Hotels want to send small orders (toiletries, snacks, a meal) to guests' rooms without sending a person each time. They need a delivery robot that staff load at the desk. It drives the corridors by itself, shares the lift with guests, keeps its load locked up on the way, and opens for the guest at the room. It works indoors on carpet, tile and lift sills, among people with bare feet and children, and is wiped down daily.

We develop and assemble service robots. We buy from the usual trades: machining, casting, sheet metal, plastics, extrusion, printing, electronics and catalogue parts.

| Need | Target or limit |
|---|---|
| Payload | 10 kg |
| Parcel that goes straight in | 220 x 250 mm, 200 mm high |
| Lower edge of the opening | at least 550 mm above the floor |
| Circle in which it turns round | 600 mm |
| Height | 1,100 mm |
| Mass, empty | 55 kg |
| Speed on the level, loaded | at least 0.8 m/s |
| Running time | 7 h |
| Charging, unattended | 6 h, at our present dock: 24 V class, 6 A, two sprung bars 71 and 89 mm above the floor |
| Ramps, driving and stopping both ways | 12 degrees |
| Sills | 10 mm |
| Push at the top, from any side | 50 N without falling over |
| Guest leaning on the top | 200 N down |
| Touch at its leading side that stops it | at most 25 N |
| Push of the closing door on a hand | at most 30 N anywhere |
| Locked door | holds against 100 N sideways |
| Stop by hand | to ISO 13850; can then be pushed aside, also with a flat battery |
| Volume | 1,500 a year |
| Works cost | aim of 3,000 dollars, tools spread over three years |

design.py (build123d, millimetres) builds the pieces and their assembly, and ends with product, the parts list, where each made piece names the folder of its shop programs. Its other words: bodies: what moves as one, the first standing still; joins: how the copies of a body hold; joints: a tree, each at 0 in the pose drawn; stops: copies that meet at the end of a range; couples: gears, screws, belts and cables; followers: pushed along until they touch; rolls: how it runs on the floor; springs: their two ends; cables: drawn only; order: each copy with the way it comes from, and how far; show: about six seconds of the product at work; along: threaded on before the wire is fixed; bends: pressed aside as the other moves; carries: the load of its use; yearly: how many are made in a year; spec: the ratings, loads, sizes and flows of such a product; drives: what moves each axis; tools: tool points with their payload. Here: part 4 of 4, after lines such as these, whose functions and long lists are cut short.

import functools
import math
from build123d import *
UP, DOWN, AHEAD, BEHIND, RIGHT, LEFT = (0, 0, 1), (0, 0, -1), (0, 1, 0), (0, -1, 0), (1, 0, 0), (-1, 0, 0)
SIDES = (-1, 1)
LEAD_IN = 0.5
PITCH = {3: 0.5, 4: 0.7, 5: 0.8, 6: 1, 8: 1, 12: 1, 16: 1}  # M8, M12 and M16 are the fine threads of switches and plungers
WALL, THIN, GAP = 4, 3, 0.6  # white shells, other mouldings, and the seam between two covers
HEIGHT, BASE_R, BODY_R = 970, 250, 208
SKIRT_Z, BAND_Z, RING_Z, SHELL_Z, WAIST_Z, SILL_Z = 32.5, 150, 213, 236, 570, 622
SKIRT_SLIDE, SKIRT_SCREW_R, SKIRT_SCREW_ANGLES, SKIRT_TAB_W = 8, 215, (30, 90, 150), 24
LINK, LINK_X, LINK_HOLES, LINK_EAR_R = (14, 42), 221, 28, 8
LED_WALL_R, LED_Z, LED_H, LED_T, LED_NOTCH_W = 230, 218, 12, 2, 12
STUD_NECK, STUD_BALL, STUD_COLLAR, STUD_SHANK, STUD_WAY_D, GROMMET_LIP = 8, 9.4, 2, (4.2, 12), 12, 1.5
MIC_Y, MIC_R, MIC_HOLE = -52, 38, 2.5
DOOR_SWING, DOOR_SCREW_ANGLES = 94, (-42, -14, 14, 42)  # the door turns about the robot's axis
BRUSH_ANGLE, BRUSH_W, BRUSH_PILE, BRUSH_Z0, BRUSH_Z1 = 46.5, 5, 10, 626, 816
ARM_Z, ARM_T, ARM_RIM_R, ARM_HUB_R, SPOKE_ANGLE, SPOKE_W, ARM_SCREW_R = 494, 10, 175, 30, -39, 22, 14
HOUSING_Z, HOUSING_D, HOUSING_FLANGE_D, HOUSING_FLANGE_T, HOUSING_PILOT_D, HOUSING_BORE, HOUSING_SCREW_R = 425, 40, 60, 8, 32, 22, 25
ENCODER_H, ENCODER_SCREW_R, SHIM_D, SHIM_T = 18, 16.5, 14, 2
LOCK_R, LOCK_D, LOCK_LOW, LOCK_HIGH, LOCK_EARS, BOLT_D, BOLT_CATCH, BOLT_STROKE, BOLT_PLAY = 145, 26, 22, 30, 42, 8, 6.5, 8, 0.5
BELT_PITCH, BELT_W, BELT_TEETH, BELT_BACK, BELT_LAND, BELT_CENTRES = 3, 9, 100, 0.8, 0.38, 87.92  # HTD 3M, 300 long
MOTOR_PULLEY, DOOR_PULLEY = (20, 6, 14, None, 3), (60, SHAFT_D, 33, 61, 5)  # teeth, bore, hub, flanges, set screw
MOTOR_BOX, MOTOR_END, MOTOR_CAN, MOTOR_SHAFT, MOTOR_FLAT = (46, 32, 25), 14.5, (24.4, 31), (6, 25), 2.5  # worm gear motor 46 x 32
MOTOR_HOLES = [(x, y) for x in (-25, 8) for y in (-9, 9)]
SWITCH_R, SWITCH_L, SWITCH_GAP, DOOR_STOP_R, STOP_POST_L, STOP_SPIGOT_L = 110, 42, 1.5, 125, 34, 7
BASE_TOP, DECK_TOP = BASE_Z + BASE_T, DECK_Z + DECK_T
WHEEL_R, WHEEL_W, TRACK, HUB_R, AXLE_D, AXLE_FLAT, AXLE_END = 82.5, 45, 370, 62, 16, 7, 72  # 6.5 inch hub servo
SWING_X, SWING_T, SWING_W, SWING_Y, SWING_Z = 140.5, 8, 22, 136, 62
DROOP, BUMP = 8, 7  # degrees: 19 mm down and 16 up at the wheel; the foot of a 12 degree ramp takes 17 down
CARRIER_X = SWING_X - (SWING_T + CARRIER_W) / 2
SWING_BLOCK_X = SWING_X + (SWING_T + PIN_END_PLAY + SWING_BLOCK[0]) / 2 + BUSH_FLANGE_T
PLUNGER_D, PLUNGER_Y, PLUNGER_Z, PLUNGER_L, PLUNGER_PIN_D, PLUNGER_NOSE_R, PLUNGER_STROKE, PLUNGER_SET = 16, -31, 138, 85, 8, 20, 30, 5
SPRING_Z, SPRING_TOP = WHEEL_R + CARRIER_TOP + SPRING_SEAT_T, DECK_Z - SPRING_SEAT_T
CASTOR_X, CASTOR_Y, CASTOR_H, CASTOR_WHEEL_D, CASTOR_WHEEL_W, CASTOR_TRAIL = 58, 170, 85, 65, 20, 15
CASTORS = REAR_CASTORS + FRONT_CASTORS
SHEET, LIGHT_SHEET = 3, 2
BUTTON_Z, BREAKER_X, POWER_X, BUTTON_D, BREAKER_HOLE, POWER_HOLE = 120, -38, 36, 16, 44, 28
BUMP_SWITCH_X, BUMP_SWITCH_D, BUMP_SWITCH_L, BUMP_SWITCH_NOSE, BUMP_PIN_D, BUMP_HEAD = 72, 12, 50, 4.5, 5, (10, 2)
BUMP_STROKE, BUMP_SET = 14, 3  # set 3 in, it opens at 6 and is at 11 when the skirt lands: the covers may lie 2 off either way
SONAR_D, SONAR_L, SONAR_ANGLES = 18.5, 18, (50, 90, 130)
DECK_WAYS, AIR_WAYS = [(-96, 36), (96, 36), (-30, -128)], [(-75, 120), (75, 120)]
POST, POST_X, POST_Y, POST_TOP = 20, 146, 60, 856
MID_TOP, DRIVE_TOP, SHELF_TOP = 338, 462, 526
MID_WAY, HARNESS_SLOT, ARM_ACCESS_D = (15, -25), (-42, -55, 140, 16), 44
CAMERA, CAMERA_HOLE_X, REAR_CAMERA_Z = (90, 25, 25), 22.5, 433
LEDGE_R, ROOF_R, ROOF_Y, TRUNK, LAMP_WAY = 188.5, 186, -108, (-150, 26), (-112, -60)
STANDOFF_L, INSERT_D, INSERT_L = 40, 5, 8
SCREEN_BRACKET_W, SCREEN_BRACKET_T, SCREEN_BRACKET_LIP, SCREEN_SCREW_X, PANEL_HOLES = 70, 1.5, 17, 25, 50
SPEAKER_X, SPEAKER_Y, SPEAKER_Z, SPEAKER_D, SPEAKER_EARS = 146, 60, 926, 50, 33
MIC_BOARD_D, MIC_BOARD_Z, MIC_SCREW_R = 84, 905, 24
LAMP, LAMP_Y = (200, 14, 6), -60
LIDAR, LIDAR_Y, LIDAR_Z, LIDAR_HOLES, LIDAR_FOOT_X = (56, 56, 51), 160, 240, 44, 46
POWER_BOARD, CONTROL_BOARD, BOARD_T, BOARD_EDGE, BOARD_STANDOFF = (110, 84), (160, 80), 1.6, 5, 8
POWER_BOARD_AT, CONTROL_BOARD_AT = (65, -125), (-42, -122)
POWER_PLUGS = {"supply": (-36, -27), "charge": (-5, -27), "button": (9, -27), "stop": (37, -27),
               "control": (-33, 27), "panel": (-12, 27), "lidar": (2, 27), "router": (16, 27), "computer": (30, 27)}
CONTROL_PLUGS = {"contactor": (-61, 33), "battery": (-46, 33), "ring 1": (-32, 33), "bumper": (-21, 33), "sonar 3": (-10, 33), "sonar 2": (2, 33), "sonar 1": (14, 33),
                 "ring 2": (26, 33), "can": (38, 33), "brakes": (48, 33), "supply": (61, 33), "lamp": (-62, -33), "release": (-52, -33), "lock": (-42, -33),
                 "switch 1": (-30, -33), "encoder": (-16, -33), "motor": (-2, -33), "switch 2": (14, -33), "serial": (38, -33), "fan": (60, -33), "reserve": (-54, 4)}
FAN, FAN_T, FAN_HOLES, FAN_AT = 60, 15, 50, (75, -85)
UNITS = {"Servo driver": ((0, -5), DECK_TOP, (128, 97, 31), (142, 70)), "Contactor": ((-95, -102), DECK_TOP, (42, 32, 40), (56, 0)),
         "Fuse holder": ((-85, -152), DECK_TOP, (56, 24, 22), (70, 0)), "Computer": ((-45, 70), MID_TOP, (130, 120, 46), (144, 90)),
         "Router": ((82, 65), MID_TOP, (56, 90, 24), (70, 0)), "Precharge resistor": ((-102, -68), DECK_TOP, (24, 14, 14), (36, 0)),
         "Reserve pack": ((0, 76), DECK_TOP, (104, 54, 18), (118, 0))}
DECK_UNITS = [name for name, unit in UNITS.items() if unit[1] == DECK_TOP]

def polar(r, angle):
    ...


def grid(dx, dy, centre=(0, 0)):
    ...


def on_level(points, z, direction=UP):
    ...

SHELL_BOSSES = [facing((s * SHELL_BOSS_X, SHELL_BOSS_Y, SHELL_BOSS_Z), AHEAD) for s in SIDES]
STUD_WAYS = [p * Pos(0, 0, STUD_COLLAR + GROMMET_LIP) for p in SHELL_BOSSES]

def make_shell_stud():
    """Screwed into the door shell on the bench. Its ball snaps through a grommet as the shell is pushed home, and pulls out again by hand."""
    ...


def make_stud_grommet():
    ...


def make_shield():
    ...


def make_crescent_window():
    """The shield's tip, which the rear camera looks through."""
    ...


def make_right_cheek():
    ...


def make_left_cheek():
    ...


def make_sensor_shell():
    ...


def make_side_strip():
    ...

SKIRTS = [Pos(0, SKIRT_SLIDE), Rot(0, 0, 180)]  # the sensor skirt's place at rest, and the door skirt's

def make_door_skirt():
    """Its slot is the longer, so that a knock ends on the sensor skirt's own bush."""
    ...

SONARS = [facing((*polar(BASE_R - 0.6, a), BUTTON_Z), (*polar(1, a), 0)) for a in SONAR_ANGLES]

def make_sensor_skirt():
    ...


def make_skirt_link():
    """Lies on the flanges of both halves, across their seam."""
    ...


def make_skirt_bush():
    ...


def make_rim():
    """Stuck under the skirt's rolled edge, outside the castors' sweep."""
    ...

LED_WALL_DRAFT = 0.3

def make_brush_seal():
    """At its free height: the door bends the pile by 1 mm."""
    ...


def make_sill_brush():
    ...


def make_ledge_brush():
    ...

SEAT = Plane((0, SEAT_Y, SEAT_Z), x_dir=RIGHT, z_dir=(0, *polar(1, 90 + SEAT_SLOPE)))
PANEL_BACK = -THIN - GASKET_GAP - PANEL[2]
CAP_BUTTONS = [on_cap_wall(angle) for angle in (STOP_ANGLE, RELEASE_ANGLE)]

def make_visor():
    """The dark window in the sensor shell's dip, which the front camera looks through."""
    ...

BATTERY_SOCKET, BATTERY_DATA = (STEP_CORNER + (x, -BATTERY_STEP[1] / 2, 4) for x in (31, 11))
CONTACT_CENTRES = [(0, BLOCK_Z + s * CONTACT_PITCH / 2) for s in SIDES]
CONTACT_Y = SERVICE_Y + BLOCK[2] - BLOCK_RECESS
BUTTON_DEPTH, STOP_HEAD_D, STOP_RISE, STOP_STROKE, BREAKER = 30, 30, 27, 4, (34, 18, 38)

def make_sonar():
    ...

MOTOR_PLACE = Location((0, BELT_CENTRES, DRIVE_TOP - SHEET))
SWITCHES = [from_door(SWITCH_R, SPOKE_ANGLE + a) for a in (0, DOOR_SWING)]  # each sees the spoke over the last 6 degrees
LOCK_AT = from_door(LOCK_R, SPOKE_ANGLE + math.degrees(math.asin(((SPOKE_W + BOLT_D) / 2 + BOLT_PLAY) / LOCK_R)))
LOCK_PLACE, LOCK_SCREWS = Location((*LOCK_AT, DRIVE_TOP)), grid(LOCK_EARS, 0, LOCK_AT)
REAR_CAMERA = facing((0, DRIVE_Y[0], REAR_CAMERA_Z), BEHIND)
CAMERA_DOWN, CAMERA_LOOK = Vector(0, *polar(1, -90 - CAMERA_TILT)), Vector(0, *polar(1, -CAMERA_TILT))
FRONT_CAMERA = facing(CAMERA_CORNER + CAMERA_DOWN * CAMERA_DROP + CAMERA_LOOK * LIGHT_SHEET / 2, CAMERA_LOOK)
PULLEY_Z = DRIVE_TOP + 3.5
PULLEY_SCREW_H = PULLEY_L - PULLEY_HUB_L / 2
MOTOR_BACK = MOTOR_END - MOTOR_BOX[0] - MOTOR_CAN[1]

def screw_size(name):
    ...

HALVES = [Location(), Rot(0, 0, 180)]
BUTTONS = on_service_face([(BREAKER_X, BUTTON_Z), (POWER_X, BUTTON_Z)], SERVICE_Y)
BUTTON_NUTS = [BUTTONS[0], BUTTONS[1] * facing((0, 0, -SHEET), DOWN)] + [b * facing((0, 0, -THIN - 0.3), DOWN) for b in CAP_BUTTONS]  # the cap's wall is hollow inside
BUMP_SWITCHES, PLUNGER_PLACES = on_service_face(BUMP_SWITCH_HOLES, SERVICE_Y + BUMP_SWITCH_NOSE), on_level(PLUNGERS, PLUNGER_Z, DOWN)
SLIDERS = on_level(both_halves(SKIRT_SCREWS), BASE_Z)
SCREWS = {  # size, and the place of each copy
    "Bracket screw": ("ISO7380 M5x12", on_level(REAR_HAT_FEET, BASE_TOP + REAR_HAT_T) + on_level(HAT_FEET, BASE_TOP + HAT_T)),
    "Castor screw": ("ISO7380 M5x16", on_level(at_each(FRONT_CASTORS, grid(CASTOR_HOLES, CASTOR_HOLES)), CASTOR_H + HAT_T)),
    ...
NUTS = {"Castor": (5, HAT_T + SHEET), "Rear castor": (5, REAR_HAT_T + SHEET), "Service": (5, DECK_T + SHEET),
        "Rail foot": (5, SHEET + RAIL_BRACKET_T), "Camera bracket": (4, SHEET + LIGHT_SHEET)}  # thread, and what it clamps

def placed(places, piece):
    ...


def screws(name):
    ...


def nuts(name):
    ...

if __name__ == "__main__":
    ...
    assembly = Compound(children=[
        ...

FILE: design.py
        *placed(SHELL_BOSSES, make_shell_stud()),  # Shell stud
        *placed(STUD_WAYS, make_stud_grommet()),  # Stud grommet
        Location() * make_shield(),  # Shield-1
        Location() * make_crescent_window(),  # Crescent window-1
        Location() * make_left_cheek(),  # Left cheek-1
        Location() * make_right_cheek(),  # Right cheek-1
        *placed([Rot(0, 0, s * BRUSH_ANGLE) for s in SIDES], make_brush_seal()),  # Brush seal
        Location() * make_sill_brush(),  # Sill brush-1
        Location() * make_ledge_brush(),  # Ledge brush-1
        Location() * make_sensor_shell(),  # Sensor shell-1
        Location() * make_visor(),  # Visor-1
        *placed(HALVES, make_side_strip()),  # Side strip
        SKIRTS[0] * make_sensor_skirt(),  # Sensor skirt-1
        SKIRTS[1] * make_door_skirt(),  # Door skirt-1
        *placed(on_level(grid(2 * LINK_X, 0), SKIRT_Z + THIN), make_skirt_link()),  # Skirt link
        *placed(SLIDERS, make_skirt_bush()),  # Skirt bush
        *placed([SKIRTS[0] * p for p in SONARS], make_sonar()),  # Sonar
        *placed(SKIRTS, make_rim()),  # Rim
        *screws("Bracket screw"),  # Bracket screw
        *screws("Castor screw"),  # Castor screw
        *screws("Rear castor screw"),  # Rear castor screw
        *screws("Base screw"),  # Base screw
        *screws("Clamp screw"),  # Clamp screw
        *screws("Swing arm screw"),  # Swing arm screw
        *screws("Swing pin screw"),  # Swing pin screw
        *screws("Swing block screw"),  # Swing block screw
        *screws("Seat screw"),  # Seat screw
        *screws("Strap screw"),  # Strap screw
        *screws("Hatch screw"),  # Hatch screw
        *screws("Post screw"),  # Post screw
        *screws("Buffer post screw"),  # Buffer post screw
        *screws("Deck screw"),  # Deck screw
        *screws("Service screw"),  # Service screw
        *screws("Block screw"),  # Block screw
        *screws("Contact screw"),  # Contact screw
        *screws("Deck unit screw"),  # Deck unit screw
        *screws("Tray unit screw"),  # Tray unit screw
        *screws("Fan screw"),  # Fan screw
        *screws("Board screw"),  # Board screw
        *screws("Lidar screw"),  # Lidar screw
        *screws("Lidar foot screw"),  # Lidar foot screw
        *screws("Band screw"),  # Band screw
        *screws("Tray screw"),  # Tray screw
        *screws("Housing screw"),  # Housing screw
        *screws("Motor screw"),  # Motor screw
        *screws("Motor set screw"),  # Motor set screw
        *screws("Door set screw"),  # Door set screw
        *screws("Encoder screw"),  # Encoder screw
        *screws("Stop post screw"),  # Stop post screw
        *screws("Lock screw"),  # Lock screw
        *screws("Arm screw"),  # Arm screw
        *screws("Rear camera screw"),  # Rear camera screw
        *screws("Front camera screw"),  # Front camera screw
        *screws("Camera bracket screw"),  # Camera bracket screw
        *screws("Rail foot screw"),  # Rail foot screw
        *screws("Rail screw"),  # Rail screw
        *screws("Liner screw"),  # Liner screw
        *screws("Roof screw"),  # Roof screw
        *screws("Pivot screw"),  # Pivot screw
        *screws("Door screw"),  # Door screw
        *screws("Panel screw"),  # Panel screw
        *screws("Screen screw"),  # Screen screw
        *screws("Speaker screw"),  # Speaker screw
        *screws("Microphone screw"),  # Microphone screw
        *screws("Cap screw"),  # Cap screw
        *screws("Door shell screw"),  # Door shell screw
        *screws("Cheek screw"),  # Cheek screw
        *screws("Sensor shell screw"),  # Sensor shell screw
        *screws("Slot screw"),  # Slot screw
        *screws("Skirt screw"),  # Skirt screw
        *screws("Link screw"),  # Link screw
        *nuts("Castor"),  # Castor nut
        *nuts("Rear castor"),  # Rear castor nut
        *nuts("Service"),  # Service nut
        *nuts("Rail foot"),  # Rail foot nut
        *nuts("Camera bracket"),  # Camera bracket nut
    ])

# ==== Product ====
def made(name, material, finish):
    return {name: {"folder": name.lower().replace(" ", "_"), "material": material, "finish": finish}}


def bought(name, what, material, finish, grams, *threads, **more):
    return {name: {"bought": what, "material": material, "finish": finish, "grams": grams, **({"threads": list(threads)} if threads else {}), **more}}


def thread(d, start, end, male=False):
    return {"male": male, "d": d, "pitch": PITCH[d], "from": list(start), "to": list(end)}


def upright_threads(d, points, z0, z1):
    return [thread(d, (x, y, z0), (x, y, z1)) for x, y in points]


def stud(d, length, z=0):
    return thread(d, (0, 0, z), (0, 0, z - length), male=True)


def standoff_piece(name, d, length, stud_length, grams):
    socket = thread(d, (0, 0, length), (0, 0, length - min(10, length - 2)))
    return bought(name, f"male-female hexagon standoff M{d} x {length} + {stud_length}, brass", "brass", "brass", grams, stud(d, stud_length), socket)


def pulley_piece(name, pulley, grams):
    teeth, bore, hub, flange, screw_d = pulley
    what = f"timing pulley round-tooth 3 mm, {teeth} teeth, bore {bore}, for a 9 mm belt, {'two' if flange else 'no'} flanges"
    return bought(name, what, "aluminium", "aluminium", grams, thread(screw_d, (hub / 2, 0, PULLEY_SCREW_H), (bore / 2, 0, PULLEY_SCREW_H)))


STEEL, WHITE, BLACK, SMOKED = "mild steel S235", "#f2f2f4 plastic", "#0b0b0d plastic", "#15171c plastic"
HUB_MOTOR = "6.5 inch brushless hub servo motor 24 V 250 W 6.5 N m, with Hall sensors, 1024-line encoder, spring-applied brake (8 N m, coil 0.4 A) and tyre"
CASTOR = "swivel castor, top plate 60 x 60 with four holes 5.5 at 45, 65 x 20 polyurethane, offset 15, 50 kg"
STOP_BUTTON = "latching emergency stop switch for a keyed 16 mm hole, red mushroom 30 mm, twist release, 2 NC contacts 24 V 3 A"
SOLENOID_BOLT = "flanged solenoid bolt 24 V 8 W, guided 8 mm bolt, stroke 8, sprung out, 500 N across the bolt"
PLUNGER = "long-stroke spring plunger M16 x 1 x 85, 8 mm pin with a crowned acetal nose, stroke 30, 70 to 120 N"
BUMP_SWITCH = "plunger switch M12 x 1 with a flat head, sprung out with 5 to 10 N, stroke 14, NC contact that opens at 6, socket in its back"
GEAR_MOTOR = "DC motor 24 V 4 W with self-locking worm gearbox, 30 rpm, 0.5 N m, D-shaft 6 mm"

PIECES = {
    **made("Door shell", "ABS", WHITE),
    **made("Sensor shell", "ABS", WHITE),
    **made("Left cheek", "ABS", WHITE),
    **made("Right cheek", "ABS", WHITE),
    **made("Door skirt", "ABS", WHITE),
    **made("Sensor skirt", "ABS", WHITE),
    **made("Band", "ABS", WHITE),
    **made("Bay liner", "ABS", "#d9dade plastic"),
    **made("Cap", "ABS", BLACK),
    **made("Shield", "ABS", BLACK),
    **made("Side strip", "acrylic", BLACK),
    **made("Door", "PC", SMOKED),  # tinted: the lit bay glows through it
    **made("Crescent window", "PC", SMOKED),
    **made("Visor", "PC", SMOKED),
    **made("Light ring", "PC", "#58c8ff plastic"),
    **{k: v for name in ("Base plate", "Deck", "Castor bracket", "Rear castor bracket", "Axle clamp", "Battery tray", "Battery strap", "Service bracket", "Lidar bracket",
                         "Swing arm", "Drive tray", "Rail bracket", "Camera bracket", "Screen bracket", "Skirt link") for k, v in made(name, STEEL, "zinc steel").items()},
    **{k: v for name in ("Electronics tray", "Shelf", "Roof plate", "Door arm") for k, v in made(name, "aluminium 5052-H32", "aluminium").items()},
    **{k: v for name in ("Pillar", "Buffer post", "Stop post", "Wheel carrier", "Swing block", "Bearing housing") for k, v in made(name, "aluminium 6061-T6", "aluminium").items()},
    **made("Post", "aluminium 6063-T6", "aluminium"),
    **made("Seam rail", "aluminium 6063-T6", "aluminium"),
    **made("Swing pin", "stainless steel 303", "stainless steel"),
    **made("Spring seat", "acetal (POM)", "black plastic"),
    **made("Door shaft", "free-cutting steel 11SMnPb30", "blackened steel"),
    **made("Skirt bush", "free-cutting steel 11SMnPb30", "zinc steel"),
    **made("Spring", "spring steel", "steel"),
    **made("Door pivot", "acetal (POM)", "white plastic"),
    **made("Contact block", "acetal (POM)", "black plastic"),
    **made("Charging contact", "brass C260", "nickel"),
    **made("Screen gasket", "foam", "black rubber"),
    **made("Power board", "FR4", "green plastic"),
    **made("Control board", "FR4", "green plastic"),
    **bought("Hub stator", HUB_MOTOR, "steel", "copper", 1500),
    **bought("Hub bearing", HUB_MOTOR, "steel", "steel", 45),
    **bought("Hub rotor", HUB_MOTOR, "aluminium", "dark grey paint", 1050),
    **bought("Hub brake", HUB_MOTOR, "steel", "zinc steel", 620),
    **bought("Brake disc", HUB_MOTOR, "steel", "dark grey paint", 70),
    **bought("Tyre", HUB_MOTOR, "rubber", "black rubber", 560),
    **bought("Castor plate", CASTOR, "zinc steel", "zinc steel", 115),
    **bought("Castor fork", CASTOR, "zinc steel", "zinc steel", 110),
    **bought("Castor wheel", CASTOR, "polyurethane", "#55575c plastic", 70),
    **bought("Bush", "flanged plain bush 16 x 18 x 12, flange 24, plastic", "acetal", "#d8c66a plastic", 1.2),
    **bought("Pin washer", "large washer ISO 7093 6.4 x 18 x 1.6", "steel", "zinc steel", 2.8),
    **bought("Tray pin", "grooved pin ISO 8740 4 x 24", "steel", "zinc steel", 2.3),
    **bought("Shell stud", "ball stud 9.4 mm with a 4.2 x 12 tapping shank", "steel", "zinc steel", 7.5,
             {"male": True, "d": STUD_SHANK[0], "pitch": -1.4, "from": [0, 0, 0], "to": [0, 0, -STUD_SHANK[1]]}),
    **bought("Stud grommet", "push-in rubber socket for a 9.4 mm ball stud, for a 12 mm hole in 3 mm sheet", "rubber", "black rubber", 0.7),
    **bought("Cushion", "rubber washer 11.5 x 24 x 6, NBR", "rubber", "black rubber", 3),
    **bought("Wheel buffer", "rubber stop buffer 20 x 20 M6, one stud 10 mm", "rubber", "black rubber", 14, stud(6, 10)),
    **bought("Lead grommet", "push-in rubber grommet for a 10 mm hole, bore 7", "rubber", "black rubber", 0.4),
    **bought("Cable grommet", "push-in rubber grommet for a 30 mm hole, bore 27", "rubber", "black rubber", 1.5),
    **bought("Wide grommet", "push-in rubber grommet for a 60 mm hole, bore 57", "rubber", "black rubber", 3.6),
    **bought("Slot grommet", "push-in oval rubber grommet for a slot 140 x 16", "rubber", "black rubber", 3.6),
    **bought("Battery pad", "self-adhesive EPDM foam pad 60 x 60 x 6", "foam", "black rubber", 3),
    **bought("Battery", "lithium iron phosphate battery pack 24 V 30 Ah, seven cells in series, with protection board (BMS), thermistor and charge gauge on CAN, XT60 socket", "ABS", "#2a56a8 plastic", 5600),
    **bought("Reserve pack", "lithium iron phosphate battery pack 24 V 0.6 Ah, 2 A, seven cells in series, with protection board (BMS) and thermistor, in a case with ears", "ABS", "#2a56a8 plastic", 170),
    **bought("Plunger body", PLUNGER, "steel", "blackened steel", 80, stud(PLUNGER_D, PLUNGER_L - 1, -LEAD_IN)),
    **bought("Plunger pin", PLUNGER, "steel", "steel", 18),
    **bought("Plunger nut", "panel nut M16 x 1", "brass", "nickel", 3, thread(PLUNGER_D, (0, 0, 0), (0, 0, 4))),
    **bought("Stop button", STOP_BUTTON, "pa6", "black plastic", 10, stud(BUTTON_D, 10)),
    **bought("Stop head", STOP_BUTTON, "pa6", "red plastic", 6),
    **bought("Power button", "latching push switch 16 mm, 24 V 5 A", "stainless steel", "stainless steel", 18, stud(BUTTON_D, 10)),
    **bought("Release button", "flat momentary push switch 16 mm, 24 V 3 A", "aluminium", "black paint", 12, stud(BUTTON_D, 10)),
    **bought("Main breaker", "push-pull thermal circuit breaker 30 A, 50 V DC, bush M16 x 1", "pa6", "black plastic", 45, stud(BUTTON_D, 10, 7)),
    **bought("Precharge resistor", "aluminium-housed resistor 47 ohm, rated 15 W", "aluminium", "brass", 12),
    **bought("Button nut", "panel nut M16 x 1", "brass", "nickel", 3, thread(BUTTON_D, (0, 0, 0), (0, 0, 4))),
    **bought("Servo driver", "two-channel hub servo driver 24 V, 2 x 15 A, 30 A peak, CAN, with terminals for the brakes", "aluminium", "black paint", 600),
    **bought("Contactor", "DC contactor 50 A, coil 24 V 2 W", "pa6", "black plastic", 150),
    **bought("Fuse holder", "bolt-down fuse holder with 10 A fuse, and plus and minus posts for 50 A", "pa6", "black plastic", 45),
    **bought("Computer", "fanless navigation computer 12 V 20 W, with Ethernet, USB and RS-232", "aluminium", "dark grey paint", 1200),
    **bought("Router", "Wi-Fi and 4G router 12 V 4 W with three aerials", "aluminium", "black paint", 250),
    **bought("Fan", "fan 60 x 15, 24 V 1.2 W", "PBT", "black plastic", 40),
    **bought("Lidar", "planar lidar 25 m, 12 V 3 W", "aluminium", "black plastic", 190, *upright_threads(3, grid(LIDAR_HOLES, LIDAR_HOLES), 0, 6)),
    **bought("Depth camera", "depth camera 90 x 25 x 25, field 91 x 66 degrees, USB 5 V 2 W", "aluminium", "dark grey paint", 75, *upright_threads(3, grid(2 * CAMERA_HOLE_X, 0), 0, 6)),
    **bought("Sonar", "flush ultrasonic sensor 18.5 mm in a rubber sleeve, 5 V, socket in its back", "rubber", "#3a3b40 plastic", 9),
    **bought("Touch panel", "7 inch touch panel with computer and audio amplifier, 5 V 8 W", "glass", "#9fc4f0 plastic", 500, *upright_threads(3, grid(PANEL_HOLES, PANEL_HOLES), 0, 6)),
    **bought("Speaker", "loudspeaker 50 mm, 4 ohm 3 W", "steel", "black paint", 45),
    **bought("Microphone array", "seven-microphone array module, USB 5 V", "FR4", "green plastic", 22),
    **bought("Bay lamp", "self-adhesive LED light bar 200 mm, 24 V 2 W", "PC", "white plastic", 22),
    **bought("LED strip", "self-adhesive RGB LED strip 24 V 5 W, 720 mm", "silicone", "white plastic", 22),
    **bought("Brush seal", "self-adhesive brush pile seal 5 x 10, 190 mm", "felt", "black rubber", 3),
    **bought("Sill brush", "self-adhesive brush pile seal 7 x 6.5, 290 mm", "felt", "black rubber", 3.5),
    **bought("Ledge brush", "self-adhesive brush pile seal 3 x 4, 265 mm", "felt", "black rubber", 1),
    **bought("Bump switch", BUMP_SWITCH, "brass", "nickel", 26, stud(BUMP_SWITCH_D, BUMP_SWITCH_L - 1, -LEAD_IN)),
    **bought("Bump plunger", BUMP_SWITCH, "acetal", "black plastic", 1),
    **bought("Bump switch nut", "panel nut M12 x 1", "brass", "nickel", 4, thread(BUMP_SWITCH_D, (0, 0, 0), (0, 0, 4))),
    **bought("Door lock", SOLENOID_BOLT, "steel", "zinc steel", 165),
    **bought("Lock bolt", SOLENOID_BOLT, "steel", "stainless steel", 24),
    **bought("Encoder magnet", "diametric magnet 6 x 2.5 in a push-on hub for a 10 mm shaft", "acetal", "black plastic", 1.7),
    **bought("Rim", "self-adhesive EPDM bumper strip 5 x 5, 730 mm", "rubber", "black rubber", 20),
    **bought("Door motor", GEAR_MOTOR, "zinc alloy", "zinc alloy", 147, *upright_threads(3, MOTOR_HOLES, 0, -6)),
    **bought("Door motor shaft", GEAR_MOTOR, "steel", "steel", 8.6),
    **pulley_piece("Door pulley", DOOR_PULLEY, 100),
    **pulley_piece("Motor pulley", MOTOR_PULLEY, 12),
    **bought("Door belt", "timing belt round-tooth 3 mm, 9 wide, endless, 300 long, 100 teeth", "rubber", "black rubber", 5.9, flexible=True),
    **bought("Door encoder", "shaft-end absolute encoder kit 40 mm, 12 bit, 5 V, PWM output", "PBT", "black plastic", 20),
    **bought("End switch", "inductive proximity switch M8 x 1, factor 1 (4 mm range on aluminium), 24 V, NPN", "brass", "nickel", 15, stud(8, SWITCH_L - 1, -1)),
    **bought("Switch nut", "panel nut M8 x 1", "brass", "nickel", 3, thread(8, (0, 0, 0), (0, 0, 4))),
    **bought("Shim ring", "spacer washer for a ball bearing's inner ring, 10 x 14 x 2, steel", "steel", "steel", 1.2),
    **standoff_piece("Board standoff", 3, BOARD_STANDOFF, 6, 1.8),
    **standoff_piece("Cap standoff", 4, STANDOFF_L, 8, 14),
    "Bearing outer ring": {"bought": "BEARING 6000"},
    "Bearing inner ring": {"bought": "BEARING 6000"},
    "Shaft clip": {"bought": "DIN6799 7"},
    "Insert": {"bought": "INSERT M4x8"},
    "Dowel": {"bought": "ISO2338 4x12"},
    "Tray nut": {"bought": "CLINCH M5"},
    **{name: {"bought": size} for name, (size, _) in SCREWS.items()},
    **{f"{name} nut": {"bought": f"ISO10511 M{d}"} for name, (d, _) in NUTS.items()},
}


def copies(name, *numbers):
    return [f"{name}-{n}" for n in numbers or (1,)]


def first(name, count):
    return copies(name, *range(1, count + 1))


def all_screws(name):
    return first(name, len(SCREWS[name][1]))


def put(names, way=UP, travel=60, **more):
    return {"put": copies(names) if isinstance(names, str) else names, "from": [round(v, 4) for v in way], "travel": travel, **more}


def built(name, steps, way, travel):
    """A group that is put together on the bench, and then fitted."""
    return [{"group": name, "steps": steps}, put([f"@{name}"], way, travel)]


def axis_of(place):
    return tuple(round(v, 4) + 0.0 for v in Plane(place).z_dir)


def driven(name, *numbers):
    """Screws go in along their axes, one step for each direction."""
    size, places = SCREWS[name]
    ways = {}
    for n in numbers or range(1, len(places) + 1):
        ways.setdefault(axis_of(places[n - 1]), []).extend(copies(name, n))
    return [put(names, way, screw_size(size)[1] + 8) for way, names in ways.items()]


def hub_unit(n):
    return copies("Hub stator", n) + copies("Hub bearing", 2 * n - 1, 2 * n) + [f"{name}-{n}" for name in ("Hub rotor", "Hub brake", "Brake disc", "Tyre")]


def bearing(n):
    return copies("Bearing outer ring", n) + copies("Bearing inner ring", n)


def castor_steps(n, name):
    """A pair on its bracket. Each nut comes in sideways over the wheel."""
    castors = [put([f"Castor {part}-{k}" for part in ("plate", "fork", "wheel")], DOWN, 60) for k in (2 * n - 1, 2 * n)]
    nut_steps = [{"put": first(f"{name} nut", 8)[k::2], "path": [[0, 0, -9.5], [0, s * 50, 0]]} for k, s in enumerate(SIDES)]
    return built(f"castors {n}", [put(f"{name} bracket"), *castors, *driven(f"{name} screw"), *nut_steps], UP, 60)


def wheel_steps(n, side, s):
    outward, inward = (s, 0, 0), (-s, 0, 0)
    return built(f"{side} wheel unit", [
        put(copies("Swing block", n)), put(copies("Bush", 2 * n - 1), LEFT, 20), put(copies("Bush", 2 * n), RIGHT, 20), put(copies("Swing pin", n), outward, 40),
        put(copies("Swing arm", n), inward, 20), put(copies("Pin washer", n), inward, 10), *driven("Swing pin screw", n),
        put(copies("Wheel carrier", n), inward, 20), *driven("Swing arm screw", *range(3 * n - 2, 3 * n + 1)), put(copies("Spring seat", n), UP, 20), *driven("Seat screw", n),
        put(hub_unit(n), DOWN, 120), put(copies("Axle clamp", n), DOWN, 30), *driven("Clamp screw", *range(4 * n - 3, 4 * n + 1))], UP, 220)


def from_sides(name, level, left_way, travel):
    """The four copies that belong to one tray: two on the left, then two on the right."""
    k = 4 * level - 3
    return [put(copies(name, k, k + 1), left_way, travel), put(copies(name, k + 2, k + 3), -Vector(left_way), travel)]


def tray_steps(name, level, plate, steps, travel):
    """Its pins go into the posts, it is built on the bench and lowered on to them, and its screws are driven from outside."""
    return [*from_sides("Tray pin", level, LEFT, 30), *built(name, [put(plate), *from_sides("Tray nut", level, RIGHT, 10), *steps], UP, travel),
            *driven("Tray screw", *range(4 * level - 3, 4 * level + 1))]


WHEEL_SIDES = list(zip((1, 2), ("left", "right"), SIDES))
ORDER = [  # on a stand, with the wheels hanging: the deck's own weight then closes the springs
    put("Base plate"), put(first("Dowel", 4) + copies("Wheel buffer", 3, 4), UP, 20), *castor_steps(1, "Rear castor"), *castor_steps(2, "Castor"), *driven("Bracket screw"),
    *built("strap", [put("Battery strap"), put("Battery pad", DOWN, 160)], UP, 180), *driven("Strap screw"),
    *[step for wheel in WHEEL_SIDES for step in wheel_steps(*wheel)], *driven("Swing block screw"),
    put(first("Pillar", 6)), *driven("Base screw"), put(first("Spring", 2), UP, 110),
    *built("deck", [
        put("Deck"), put(first("Cable grommet", 3) + first("Wide grommet", 2) + copies("Spring seat", 3, 4), DOWN, 20), *driven("Seat screw", 3, 4),
        put(first("Buffer post", 2), DOWN), *driven("Buffer post screw"), put(first("Wheel buffer", 2), DOWN, 20), put(first("Post", 4)), *driven("Post screw"),
        *built("service panel", [
            put("Service bracket"), put("Contact block", AHEAD), *driven("Block screw"), put(first("Charging contact", 2), AHEAD, 10), *driven("Contact screw"),
            put("Main breaker", BEHIND), put("Button nut", AHEAD, 40), put("Power button", AHEAD), put(copies("Button nut", 2), BEHIND, 40),
            *[put(copies("Bump switch", n) + copies("Bump plunger", n), BEHIND, 30) for n in (1, 2)], put(first("Bump switch nut", 2), AHEAD, 30),
            put(first("Lead grommet", 2) + copies("Cable grommet", 6), BEHIND, 20)], DOWN, 60),
        *driven("Service screw"), put(first("Service nut", 2), DOWN, 20)], UP, 220),
    *driven("Deck screw"),  # then, on a level plate, each plunger is screwed down until it touches, and five turns on
    *[put(copies("Plunger body", n) + copies("Plunger pin", n), UP, 120) for n in (1, 2)], put(first("Plunger nut", 2), UP, 20),
    put([f"{name}-1" for name in DECK_UNITS], UP, 700), *driven("Deck unit screw"),
    put(first("Board standoff", 4), UP, 20), put("Power board", UP, 700), *driven("Board screw", 1, 2, 3, 4),
    *built("lidar", [put("Lidar bracket"), put("Lidar"), *driven("Lidar screw")], UP, 700), *driven("Lidar foot screw"),
    put(first("Band", 2), UP, 750), *driven("Band screw"),
    put(copies("LED strip", 1), AHEAD, 250), put(copies("LED strip", 2), BEHIND, 250), put(first("Light ring", 2), UP, 700),
    *tray_steps("electronics", 1, "Electronics tray", [
        put(copies("Cable grommet", 4) + copies("Slot grommet"), UP, 20), put(first("Stud grommet", 2), BEHIND, 10),
        put(copies("Computer") + copies("Router") + copies("Fan")), *driven("Tray unit screw"), *driven("Fan screw"),
        put(copies("Board standoff", 5, 6, 7, 8), UP, 20), put("Control board"), *driven("Board screw", 5, 6, 7, 8)], 560),
    *tray_steps("door drive", 2, "Drive tray", [
        *built("spindle", [put("Bearing housing"), put(bearing(2), UP, 20)], DOWN, 30), *driven("Housing screw"),
        put(copies("Door motor") + copies("Door motor shaft"), DOWN, 40), *driven("Motor screw"), put("Motor pulley", UP, 30), *driven("Motor set screw"),
        # A tube anvil comes up through the open housing and backs the upper bearing's inner ring while the shaft is pressed in.
        *built("door shaft", [put("Door shaft"), put("Door pulley", DOWN, 80), *driven("Door set screw"), put("Shim ring", DOWN, 60)], UP, 80),
        # The lower bearing follows under a sleeve that bears on both its rings, with the shaft's flange and the tray on the anvil.
        put(bearing(1), DOWN, 20), put("Shaft clip", LEFT, 40),
        {"put": copies("Door belt"), "in_place": "wound"},  # it is endless: laid round the large pulley, slipped down over the small one and tightened
        put("Encoder magnet", DOWN, 10), put("Door encoder", DOWN, 20), *driven("Encoder screw"), put(first("End switch", 2), UP, 50), put(first("Switch nut", 2), UP, 40),
        put(first("Stop post", 2), UP, 20), *driven("Stop post screw"), put(first("Cushion", 2), UP, 20),
        put(copies("Door lock") + copies("Lock bolt"), UP, 40), *driven("Lock screw"), put("Door arm", UP, 30), *driven("Arm screw"),
        put(first("Rail bracket", 2)), *driven("Rail foot screw"), put(first("Rail foot nut", 4), DOWN, 40),
        put(copies("Depth camera", 1), BEHIND, 30), *driven("Rear camera screw")], 460),
    put(copies("Seam rail", 1), RIGHT), put(copies("Seam rail", 2), LEFT), *driven("Rail screw"),
    *tray_steps("shelf", 3, "Shelf", [], 370), put("Bay liner", UP, 340), *driven("Liner screw"), put("Ledge brush", BEHIND, 60),
    *built("roof", [
        put("Roof plate"), put(copies("Cable grommet", 5) + copies("Lead grommet", 3), UP, 20), put("Door pivot"), *driven("Pivot screw"), put("Bay lamp", DOWN, 20),
        *built("front camera", [put("Camera bracket"), put(copies("Depth camera", 2), CAMERA_LOOK, 30), *driven("Front camera screw")], DOWN, 40),
        *driven("Camera bracket screw"), {"put": first("Camera bracket nut", 2), "path": [[0, 0, -8], [0, -40, 0]]}], UP, 80),
    *driven("Roof screw"), put("Door", UP, 460), *driven("Door screw"),
    *built("cap", [
        put("Cap"), put(first("Insert", 3), DOWN, 120), put(first("Cap standoff", 3), DOWN, 120), put(copies("Cap standoff", 4, 5), DOWN, 80),
        put("Screen gasket", DOWN, 160), *built("screen", [put("Touch panel"), put("Screen bracket", DOWN, 30), *driven("Panel screw")], DOWN, 160), *driven("Screen screw"),
        put(copies("Stop button") + copies("Stop head"), axis_of(CAP_BUTTONS[0]), 40), put("Release button", axis_of(CAP_BUTTONS[1]), 40),
        *[put(copies("Button nut", n), axis_of(BUTTON_NUTS[n - 1]), 35) for n in (3, 4)],
        put(first("Speaker", 2) + copies("Microphone array"), DOWN, 130), *driven("Speaker screw"), *driven("Microphone screw")], UP, 130),
    {"put": copies("Cap screw", 1), "path": [[0, 0, -18], [-100, -20, 0]]}, {"put": copies("Cap screw", 2, 3), "path": [[0, 0, -18], [0, 100, 0]]},
    *built("door shell", [put("Door shell"), put(first("Shell stud", 2), AHEAD, 220), put("Crescent window", AHEAD, 220), put("Shield", AHEAD, 220), put("Sill brush", AHEAD, 220),
                          put(copies("Left cheek") + copies("Right cheek"), UP, 30), put(first("Brush seal", 2), AHEAD, 160)], BEHIND, 280),
    *driven("Door shell screw"), *driven("Cheek screw"),
    *built("sensor shell", [put("Sensor shell"), put("Visor", BEHIND, 220)], AHEAD, 280), *driven("Sensor shell screw"), *driven("Slot screw"),
    put(copies("Side strip", 1), LEFT, 20), put(copies("Side strip", 2), RIGHT, 20),
    *built("battery", [put("Battery tray"), put("Battery")], DOWN, 190), *driven("Hatch screw"),  # it is plugged in under the hatch, and lifted with its plugs in
    *built("sensor skirt", [put("Sensor skirt"), *[put(copies("Sonar", n + 1), axis_of(p), 30) for n, p in enumerate(SONARS)],
                            put(first("Skirt link", 2), UP, 20), *driven("Link screw", 2, 4)], AHEAD, 300),
    put(first("Skirt bush", 3), DOWN, 20), *driven("Skirt screw", 1, 2, 3),
    put("Door skirt", BEHIND, 280), put(copies("Skirt bush", 4, 5, 6), DOWN, 20), *driven("Skirt screw", 4, 5, 6), *driven("Link screw", 1, 3), put(first("Rim", 2), DOWN, 40),
]

ON_CARRIER = {"Wheel carrier": 1, "Axle clamp": 1, "Hub stator": 1, "Hub brake": 1, "Hub bearing": 2, "Clamp screw": 4, "Swing arm": 1, "Swing arm screw": 3, "Swing pin": 1,
              "Pin washer": 1, "Swing pin screw": 1, "Spring seat": 1, "Seat screw": 1}  # copies on each side
BODIES = {
    "frame": copies("Base plate"),
    **{f"{side} carrier": [f"{name}-{count * n - k}" for name, count in ON_CARRIER.items() for k in range(count)] for n, side, _ in WHEEL_SIDES},
    **{f"{side} wheel": copies("Hub rotor", n) + copies("Brake disc", n) + copies("Tyre", n) for n, side, _ in WHEEL_SIDES},
    **{f"castor {part} {n}": copies(f"Castor {part}", n) for n in range(1, 5) for part in ("fork", "wheel")},
    "door": [f"{name}-1" for name in ("Door", "Door arm", "Door shaft", "Door pulley", "Door set screw", "Shim ring", "Shaft clip", "Encoder magnet")]
    + first("Bearing inner ring", 2) + all_screws("Arm screw") + all_screws("Door screw"),
    "door motor": ["Door motor shaft-1", "Motor pulley-1", "Motor set screw-1"],
    "stop head": copies("Stop head"),
    "lock bolt": copies("Lock bolt"),
    "skirt": copies("Sensor skirt") + copies("Door skirt") + first("Skirt link", 2) + all_screws("Link screw") + first("Sonar", 3) + first("Rim", 2),
    **{f"{side} plunger pin": copies("Plunger pin", n) for n, side, _ in WHEEL_SIDES},
    **{f"{side} bump plunger": copies("Bump plunger", n) for n, side, _ in WHEEL_SIDES},
}


def hinge(name, on, moves, at, axis, **more):
    return {"name": name, "type": "hinge", "on": on, "moves": moves, "at": list(at), "axis": list(axis), **more}

JOINTS = [
    *[hinge(f"{side} suspension", "frame", f"{side} carrier", (s * SWING_BLOCK_X, SWING_Y, SWING_Z), LEFT, range=[-DROOP, BUMP]) for _, side, s in WHEEL_SIDES],
    *[hinge(f"{side} wheel", f"{side} carrier", f"{side} wheel", (s * TRACK / 2, 0, WHEEL_R), LEFT) for _, side, s in WHEEL_SIDES],
    *[hinge(f"castor swivel {n}", "frame", f"castor fork {n}", (x, y, CASTOR_H), UP) for n, (x, y) in enumerate(CASTORS, 1)],
    *[hinge(f"castor wheel {n}", f"castor fork {n}", f"castor wheel {n}", (x, y - CASTOR_TRAIL, CASTOR_WHEEL_D / 2), LEFT) for n, (x, y) in enumerate(CASTORS, 1)],
    hinge("door lock", "frame", "lock bolt", (*LOCK_AT, ARM_Z), DOWN, type="slide", range=[0, BOLT_STROKE]),
    hinge("door", "frame", "door", (0, 0, ARM_Z), UP, range=[0, DOOR_SWING], after={"door lock": BOLT_STROKE}),
    hinge("door motor", "frame", "door motor", (0, BELT_CENTRES, PULLEY_Z), UP),
    hinge("stop button", "frame", "stop head", CAP_BUTTONS[0].position, -Plane(CAP_BUTTONS[0]).z_dir, type="slide", range=[0, STOP_STROKE], holds_by=["Stop head-1", "Stop button-1"]),
    hinge("bumper", "frame", "skirt", (0, SKIRT_SCREW_R, SKIRT_Z), BEHIND, type="slide", range=[0, SKIRT_SLIDE]),
    *[hinge(f"{side} bump switch", "frame", f"{side} bump plunger", BUMP_SWITCHES[n - 1].position, BEHIND, type="slide", range=[-BUMP_SET, BUMP_STROKE - BUMP_SET]) for n, side, _ in WHEEL_SIDES],
    *[hinge(f"{side} plunger", "frame", f"{side} plunger pin", PLUNGER_PLACES[n - 1].position, UP, type="slide", range=[-PLUNGER_SET, PLUNGER_STROKE - PLUNGER_SET]) for n, side, _ in WHEEL_SIDES],
]

JOINS = [
    *[[f"Cushion-{n}", f"Stop post-{n}", "press"] for n in (1, 2)],
    *[[f"Bush-{n}", f"Swing block-{(n + 1) // 2}", "press"] for n in range(1, 5)],
    *[[dowel, "Base plate-1", "press"] for dowel in first("Dowel", 4)],
    *[[f"Tray pin-{k + 1}", f"Post-{k % 4 + 1}", "press"] for k in range(12)],
    *[[f"Tray nut-{k + 1}", ("Electronics tray-1", "Drive tray-1", "Shelf-1")[k // 4], "press"] for k in range(12)],
    *[[f"Stud grommet-{n}", other, "snap"] for n in (1, 2) for other in ("Electronics tray-1", f"Shell stud-{n}")],
    ["Encoder magnet-1", "Door shaft-1", "press"],
    *[[f"Bearing {ring} ring-{n}", seat, "press"] for n in (1, 2) for ring, seat in (("outer", "Bearing housing-1"), ("inner", "Door shaft-1"))],
    *[[sleeve, f"{plate}-1", "press"] for plate, sleeves in (
        ("Service bracket", first("Lead grommet", 2) + copies("Cable grommet", 6)), ("Deck", first("Cable grommet", 3) + first("Wide grommet", 2)),
        ("Electronics tray", ["Cable grommet-4", "Slot grommet-1"]), ("Roof plate", ["Cable grommet-5", "Lead grommet-3"])) for sleeve in sleeves],
    *[[insert, "Cap-1", "press"] for insert in first("Insert", 3)],  # knurled, and melted in with a hot tip
    *[[sonar, "Sensor skirt-1", "press"] for sonar in first("Sonar", 3)],
    *[[f"{name}-1", "Door shell-1", "glue"] for name in ("Shield", "Crescent window", "Left cheek", "Right cheek")], ["Visor-1", "Sensor shell-1", "glue"],
    *[[a, b, "glue"] for a, b in (  # adhesive tape; the side strips peel off to bare the shells' screws
        ("Side strip-1", "Sensor shell-1"), ("Side strip-2", "Sensor shell-1"), ("Battery pad-1", "Battery strap-1"),
        ("Brush seal-1", "Left cheek-1"), ("Brush seal-2", "Right cheek-1"), ("LED strip-1", "Band-1"), ("LED strip-2", "Band-2"), ("Rim-1", "Sensor skirt-1"),
        ("Rim-2", "Door skirt-1"), ("Bay lamp-1", "Roof plate-1"), ("Screen gasket-1", "Cap-1"),
        ("Sill brush-1", "Shield-1"), ("Ledge brush-1", "Bay liner-1"))],
]

BEND_RATIO, LANE_Z, LOOP_Y, LOOP_Z, OVER_PACK_Z = 3.3, 248, 93, 178, 198


def cable(d, *corners, finish="black rubber", ends_on="frame"):
    """Straight runs, with a bend of more than three diameters' radius at each corner. The last bend goes with the body that it ends on."""
    line = [Vector(p) for p in corners]
    ways = [(b - a).normalized() for a, b in zip(line, line[1:])]
    points = [(line[0], ways[0])]
    for corner, before, after in zip(line[1:], ways, ways[1:]):
        reach = BEND_RATIO * d * math.tan(math.radians(before.get_angle(after)) / 2)
        points += [(corner - before * reach, before), (corner + after * reach, after)]
    points.append((line[-1], ways[-1]))
    return {"d": d, "finish": finish,
            "through": [[ends_on if k >= len(points) - 3 else "frame", [round(v, 2) for v in p], [round(v, 4) for v in w]] for k, (p, w) in enumerate(points)]}


def from_power(plug, z, shift=0):
    """Out of a plug on the power board, and up to z."""
    x, y = (a + b for a, b in zip(POWER_BOARD_AT, POWER_PLUGS[plug]))
    return [(x + shift, y, DECK_TOP + BOARD_STANDOFF + BOARD_T), (x + shift, y, z)]


def from_control(plug, z):
    x, y = (a + b for a, b in zip(CONTROL_BOARD_AT, CONTROL_PLUGS[plug]))
    return [(x, y, MID_TOP + BOARD_STANDOFF + BOARD_T), (x, y, z)]


def down_from_control(plug, z):
    """Out of a plug on the control board, over its edge, and down through the tray's slot to z."""
    start = from_control(plug, MID_TOP + 35)
    return [*start, (start[1][0], HARNESS_SLOT[1], start[1][2]), (start[1][0], HARNESS_SLOT[1], z)]


def from_computer(x, z, reach=22):
    y = UNITS["Computer"][0][1] - UNITS["Computer"][2][1] / 2 - 2
    return [(x, y, z), (x, y - reach, z)]


def into(place, point, direction, reach):
    """The last run of a cable, which meets a piece at point, coming from direction."""
    return [(place * Location(p)).position for p in (Vector(point) + Vector(direction) * reach, Vector(point))]


def into_panel(x, y, reach=28):
    return into(Location(SEAT), (x, y, PANEL_BACK - 6), DOWN, reach)


def into_sonar(n):
    return into(SKIRTS[0] * SONARS[n], (0, 0, -SONAR_L), DOWN, 50)


def into_bump_switch(n, x=0):
    return into(BUMP_SWITCHES[n], (x, 0, -BUMP_SWITCH_L), DOWN, 15)


def from_battery(socket, dx, z):
    """Up out of a socket, forward, and down to z into a loop that lets the pack come out under its hatch with its plugs in."""
    x, y, top = socket + (dx, 0, 0)
    return [(x, y, top), (x, y, LOOP_Z), (x, LOOP_Y, LOOP_Z), (x, LOOP_Y, z)]


def over_pack(x):
    return [(x, DECK_WAYS[2][1], z) for z in (OVER_PACK_Z, 240)]


def into_breaker(x):
    return into(BUTTONS[0], (x, 0, -SHEET - BREAKER[2]), DOWN, 35)


def into_contact(n):
    return [(0, y, CONTACT_CENTRES[n][1]) for y in (205, CONTACT_Y)]


def up_the_trunk(dx, dy, z0, z1):
    return [(TRUNK[0] + dx, TRUNK[1] + dy, z) for z in (z0, z1)]


def up_to_switch(n):
    return [(*SWITCHES[n], 410), (*SWITCHES[n], ARM_Z - SWITCH_GAP - SWITCH_L)]


RED, GREY, BLUE = "#b3261e plastic", "#8a8d92 plastic", "#2a56a8 plastic"
LED_BACK = LED_WALL_R - LED_WALL_DRAFT / 2
# The two packs', the drive rail's and the contacts' leads are single cores; every other cable holds its own return.
# The cables' plugs, and the ties that hold the looms to the posts, are left out
# Rails:
#   battery  24 V, 30 A        from the pack, 22.4 V nominal and 25.5 V full, through the main breaker, which also isolates it, to the fuse holder's posts
#   feed     24 V, 10 A fuse   from the plus post to the power board, in 1.3 mm2; the pack is charged through it at 25.5 V, 6 A, from the contacts by the board's fuse and ideal diode
#   switched 24 V, 5 A fuse    feed through the power button, 4.2 A at most: converters, light ring, bay lamp, fan, end switches, door lock, stop rail
#   stop     24 V, 1.3 A       switched rail through both NC contacts of the stop button: contactor coil, both brake coils, precharge, door motor
#   drive    24 V, 30 A peak   battery through the contactor, which closes once the stop rail has charged the servo driver through the 47 ohm resistor
#   reserve  24 V, 1.1 A fuse  from the reserve pack to the release button alone; the switched rail keeps it charged through a diode and 220 ohm
#   12 V, 3 A, twice           step-down converters on the power board: one for the computer, one for lidar and router
#   5 V, 3 A                   step-down converter on the power board for the touch panel; the control board makes its own 5 V and 3.3 V
# Drivers and inputs:
#   hub motors with Hall sensors and encoders: the servo driver's two channels (15 A each), commanded by the control board over CAN
#   brakes: a MOSFET on the control board, by the driver's terminals and two cores of each motor's cable. The stop button, or any loss of supply, lets their springs close them:
#     8 N m each, against 5 on a slope of 12 degrees. The MOSFET opens them at full voltage and after 0.3 s holds them at half by PWM, 4.8 W for both.
#     While the release button is held, the switched rail opens them, or the reserve pack if that rail is dead, for 40 minutes in all: the robot can be pushed
#   contactor: a MOSFET on the control board. It and the brakes' are off at reset and when the watchdog trips, and stay off after a stop until that is cleared on the screen
#   door motor: DRV8870 on the control board. Door lock, light ring and bay lamp: MOSFETs there; fan: a socket there
#   door encoder, end switches, sonars, the bump switches' loop, stop rail and the dock's voltage: inputs of the control board
#   the pack's charge, current and temperature: from its management board, over CAN
#   lidar, depth cameras, router, touch panel, control board (RS-232): ports of the computer; speakers and microphones: the touch panel
# Running: electronics and lights 50 W, contactor 2, brakes 5, converters' loss 7, rolling on carpet 20. These 84 W take 90 % of the pack's 672 Wh in 7.2 hours.
CABLES = [
    cable(5, *from_battery(BATTERY_SOCKET, 4, 80), (-46, 130, 80), (-46, 130, BUTTON_Z), into_breaker(8)[1], finish=RED),  # battery to breaker
    cable(5, *into_breaker(-8)[::-1], (-26, 143, OVER_PACK_Z), *over_pack(-26), (-57, -157, 228), finish=RED),  # breaker to plus post
    cable(5, *from_battery(BATTERY_SOCKET, -4, 100), (-34, 122, 100), (-34, 122, OVER_PACK_Z), *over_pack(-34), (-57, -147, 228), finish=BLACK),  # battery to minus post
    cable(5, (-85, -152, 232), (-85, -152, 272), (-12, -104, 272), (-12, -104, 233), (-12, -61.5, 233), finish=BLACK),  # minus post to servo driver
    cable(5, (-107, -152, 232), (-107, -152, 282), (-107, -102, 282), (-107, -102, 258), finish=RED),  # plus post to contactor
    cable(5, (-83, -102, 258), (-83, -102, 280), (-25, -90, 280), (-25, -90, 233), (-25, -61.5, 233), finish=RED),  # contactor to servo driver
    *[cable(6, (s * 70, -5, 233), (s * 96, -5, 233), (*DECK_WAYS[n - 1], 233), (*DECK_WAYS[n - 1], 185), (s * 96, 75, 150), (s * 93, 75, 100), (s * 93, 0, WHEEL_R),
            (s * (TRACK / 2 - AXLE_END + 4), 0, WHEEL_R), ends_on=f"{side} carrier") for n, side, s in WHEEL_SIDES],  # hub motors and brakes, with a loop for the suspension
    cable(6, *from_power("supply", 256), (-63, -152, 256), (-63, -152, 232), finish=RED),  # 10 A fuse to power board
    cable(3, *from_power("charge", LANE_Z, 2), (62, 125, LANE_Z), (62, 125, 180), (20, 205, 180), (20, 205, CONTACT_CENTRES[0][1]), *into_contact(0)),
    cable(3, *from_power("charge", LANE_Z, -2), (58, 125, LANE_Z), (58, 125, 186), (14, 205, 186), (14, 205, 103), *into_contact(1), finish=RED),
    cable(4, *from_power("button", LANE_Z), (74, 120, LANE_Z), (74, 120, 165), *into(BUTTONS[1], (0, 0, -BUTTON_DEPTH), DOWN, 20)),  # power button
    cable(4, *from_power("stop", 282), (102, TRUNK[1] + 8, 282), *up_the_trunk(5, 8, 282, 885), (-70, 95, 895), *into(CAP_BUTTONS[0], (0, 0, -BUTTON_DEPTH), DOWN, 30)),  # stop button
    cable(3, *from_control("release", 413), (-110, -30, 413), *up_the_trunk(-7, 4, 413, 880), (-110, 95, 893), *into(CAP_BUTTONS[1], (0, 0, -BUTTON_DEPTH), DOWN, 25)),  # brake release
    cable(3, *down_from_control("contactor", 262), (-135, -102, 262), (-135, -102, 235), (-116, -102, 235)),  # contactor coil
    cable(2, *[(x + 3, y, z) for x, y, z in down_from_control("contactor", 245)], (-108, -68, 238), (-108, -68, 224), finish=RED),  # stop rail to precharge resistor
    cable(2, (-96, -68, 224), (-96, -68, 254), (-83, -84, 254), (-83, -98, 254), finish=RED),  # precharge resistor to the contactor's load stud
    cable(4, *down_from_control("brakes", 270), (10, -86, 270), (10, -86, 233), (10, -61.5, 233)),  # brakes
    cable(5, *down_from_control("supply", 300), *from_power("control", 300)[::-1]),  # both 24 V rails and the dock's voltage to the control board
    cable(4, *from_power("computer", 308), (15, -32, 308), (15, -32, 361), *from_computer(-5, 361)[::-1]),
    cable(3, *from_power("router", 316), (24, -24, 316), (24, -24, 352), (70, -5, 352), (70, 20, 352)),
    cable(3, *from_power("lidar", 256), (18, 40, 256), *into(Pos(0, LIDAR_Y, LIDAR_Z), (18, -LIDAR[1] / 2, 7), BEHIND, 70)),
    cable(4, *from_power("panel", 290), (53, TRUNK[1] + 3, 290), *up_the_trunk(0, 3, 290, 890), *into_panel(-47, 10)),
    cable(4, *down_from_control("can", 270), (0, -86, 270), (0, -86, 233), (0, -61.5, 233), finish=GREY),  # CAN to the servo driver
    cable(4, *down_from_control("battery", LANE_Z), (-92, 114, LANE_Z), (-92, 114, 100), *from_battery(BATTERY_DATA, 0, 100)[::-1], finish=GREY),  # CAN to the pack
    *[cable(2, *[(x + 1.3 * s, y, z) for x, y, z in (*down_from_control("reserve", 272), (-22, 58, 272), (-22, 58, DECK_TOP + UNITS["Reserve pack"][2][2]))], finish=colour)
      for s, colour in zip(SIDES, (RED, BLACK))],  # reserve pack
    cable(3, *down_from_control("ring 1", 253), (-74, 100, 253), (-66, 200, 224), (0, 205, 224), (0, LED_BACK, 224)),
    cable(3, *down_from_control("ring 2", 289), (0, -190, 289), (0, -190, 224), (0, -LED_BACK, 224)),
    cable(3, *down_from_control("bumper", 256), (-63, 40, 256), (-84, 100, 244), (-84, 134, 244), (-84, 134, BUTTON_Z), *into_bump_switch(0, 2)),  # bump switches, two cores
    cable(3, *into_bump_switch(0, -2)[::-1], (-70, 158, 150), (72, 158, 150), *into_bump_switch(1)),  # on to the second, whose plug holds the loop's 8k2 end resistor
    cable(3, *down_from_control("sonar 1", LANE_Z), (-28, 46, LANE_Z), (-30, 80, 237), (90, 108, 237), (90, 108, 150), *into_sonar(0), finish=GREY, ends_on="skirt"),
    cable(3, *down_from_control("sonar 2", LANE_Z), (-40, 60, LANE_Z), (-64, 108, LANE_Z), (-64, 108, 172), (-48, 170, 172), (0, 170, 172), *into_sonar(1), finish=GREY, ends_on="skirt"),
    cable(3, *down_from_control("sonar 3", LANE_Z), (-52, 60, LANE_Z), (-76, 110, LANE_Z), (-76, 110, 150), *into_sonar(2), finish=GREY, ends_on="skirt"),
    cable(3, *from_control("lock", 400), *into(LOCK_PLACE, (0, 0, -LOCK_LOW), DOWN, 40)),
    cable(3, *from_control("motor", 402), (-90, BELT_CENTRES, 402), *into(MOTOR_PLACE, (MOTOR_BACK, 0, -MOTOR_BOX[2] / 2), LEFT, 27.5)),
    cable(3, *from_control("encoder", 389), (0, -50, 389), *into(Pos(0, 0, HOUSING_Z), (0, -HOUSING_D / 2, 4 - ENCODER_H), BEHIND, 30), finish=GREY),
    *[cable(3, *from_control(f"switch {n + 1}", 410), *up_to_switch(n), finish=GREY) for n in range(2)],
    cable(3, *from_control("fan", 370), (60, -140, 370), (60, -140, 346), (60, FAN_AT[1] - FAN / 2, 346)),  # fan, two cores
    cable(2.5, *from_control("lamp", 418), (-115, -30, 418), *up_the_trunk(-6, -4, 418, 874), (*LAMP_WAY, 874),
          (*LAMP_WAY, POST_TOP - 4), (-LAMP[0] / 2, LAMP_Y, POST_TOP - 4)),
    cable(3.5, *from_control("serial", 384), (-45, -14, 384), *from_computer(-45, 356)[::-1], finish=GREY),
    cable(4, *from_computer(7, 352, 28), (7, -20, LIDAR_Z + 7), (7, LIDAR_Y - LIDAR[1] / 2, LIDAR_Z + 7), finish=BLUE),  # lidar's data
    cable(5, *from_computer(-18, 356), (-18, -14, 392), (95, -14, 392), (95, -14, 352), (95, 20, 352), finish=BLUE),  # Ethernet to the router
    cable(4, *from_computer(-32, 356), (-32, -14, 400), *into(REAR_CAMERA, (38, 0, 0), DOWN, 30), finish=GREY),
    cable(4, *from_computer(-70, 358), (-70, -14, 392), (-120, 42, 392), (-165, 42, 392), (-165, 42, 780), (-165, 85, 800), (-125, 150, 810),
          *into(FRONT_CAMERA, (CAMERA[0] / 2, 0, 8), RIGHT, 30), finish=GREY),
    cable(5, *from_computer(-94, 356), (TRUNK[0] + 5, -14, 356), *up_the_trunk(5, -3, 410, 904), *into_panel(-47, -22, 21), finish=BLUE),  # Ethernet to the panel, above the door's disc
    *[cable(2.5, *into(Location(SEAT), (s * (SCREEN_BRACKET_W / 2 + 24.5), 0, PANEL_BACK - 3), (s, 0, 0), 22)[::-1],
            *into(Pos(s * SPEAKER_X, SPEAKER_Y, SPEAKER_Z), (-s * 13, 0, -12.5), (-s, 0, 0), 22)) for s in SIDES],
    cable(3, *into_panel(47, -22, 21)[::-1], *into(Pos(0, MIC_Y, MIC_BOARD_Z), (*polar(MIC_BOARD_D / 2, 55), -BOARD_T / 2), (*polar(1, 55), 0), 30), finish=GREY),
]

product = {
    "name": "Hotel delivery robot",
    "yearly": 1500,
    "pieces": PIECES,
    "bodies": BODIES,
    "joins": JOINS,
    "joints": JOINTS,
    "stops": [{"joint": f"{side} suspension", "at": at, "between": [f"Wheel carrier-{n}", f"Wheel buffer-{k}"]} for n, side, _ in WHEEL_SIDES for at, k in ((BUMP, n), (-DROOP, n + 2))]
    + [{"joint": "bumper", "at": at, "between": ["Sensor skirt-1", "Skirt bush-2"]} for at in (0, SKIRT_SLIDE)],
    "followers": [{"joint": f"{side} {joint}", "between": [f"{pin}-{n}", cam], "toward": -1} for n, side, _ in WHEEL_SIDES
                  for joint, pin, cam in (("plunger", "Plunger pin", f"Wheel carrier-{n}"), ("bump switch", "Bump plunger", "Sensor skirt-1"))],
    "springs": [{"copy": f"Spring-{n}", "from": [f"{side} carrier", [s * CARRIER_X, 0, SPRING_Z]], "to": ["frame", [s * CARRIER_X, 0, SPRING_TOP]]} for n, side, s in WHEEL_SIDES],
    "couples": [{"follows": "door motor", "drive": "door", "between": ["Motor pulley-1", "Door pulley-1"], "belt": "Door belt-1"}],
    "drives": [  # the door's peak is set by the driver's current limit: 14 N at the door's edge
        *[{"joint": f"{side} wheel", "by": [f"Hub stator-{n}", f"Hub rotor-{n}"], "rated": 6.5, "peak": 13, "speed": 625, "brake": True} for n, side, _ in WHEEL_SIDES],
        {"joint": "door", "by": ["Door motor-1", "Door motor shaft-1"], "rated": 1.4, "peak": 2.8, "speed": 48},
        {"joint": "door lock", "by": ["Door lock-1", "Lock bolt-1"], "rated": 3, "peak": 8, "speed": 80}],
    "rolls": {"along": list(AHEAD), "wheels": [[f"{side} wheel", f"Tyre-{n}"] for n, side, _ in WHEEL_SIDES] + [[f"castor wheel {n}", f"Castor wheel-{n}"] for n in range(1, 5)]},
    "tools": [{"on": "Bay liner-1", "at": [0, 0, SHELF_TOP + THIN], "payload_kg": 10}],
    "carries": [{"on": ["Bay liner-1"], "newtons": 100}],
    "bends": [[seal, "Door-1"] for seal in first("Brush seal", 2) + copies("Sill brush") + copies("Ledge brush")],
    "cables": CABLES,
    "order": ORDER,
    "show": [{"light": True, "seconds": 0.4}, {"move": {"roll": 600}, "seconds": 1.5}, {"move": {"door lock": BOLT_STROKE}, "seconds": 0.2},
             {"move": {"door": DOOR_SWING}, "seconds": 2}, {"move": {"door": 0}, "seconds": 2}, {"move": {"door lock": 0}, "seconds": 0.2}],
    "spec": {"size": [2 * BASE_R, 2 * BASE_R + SKIRT_SLIDE, HEIGHT], "grams": 47000, "volts": 24, "run_hours": 7},
}
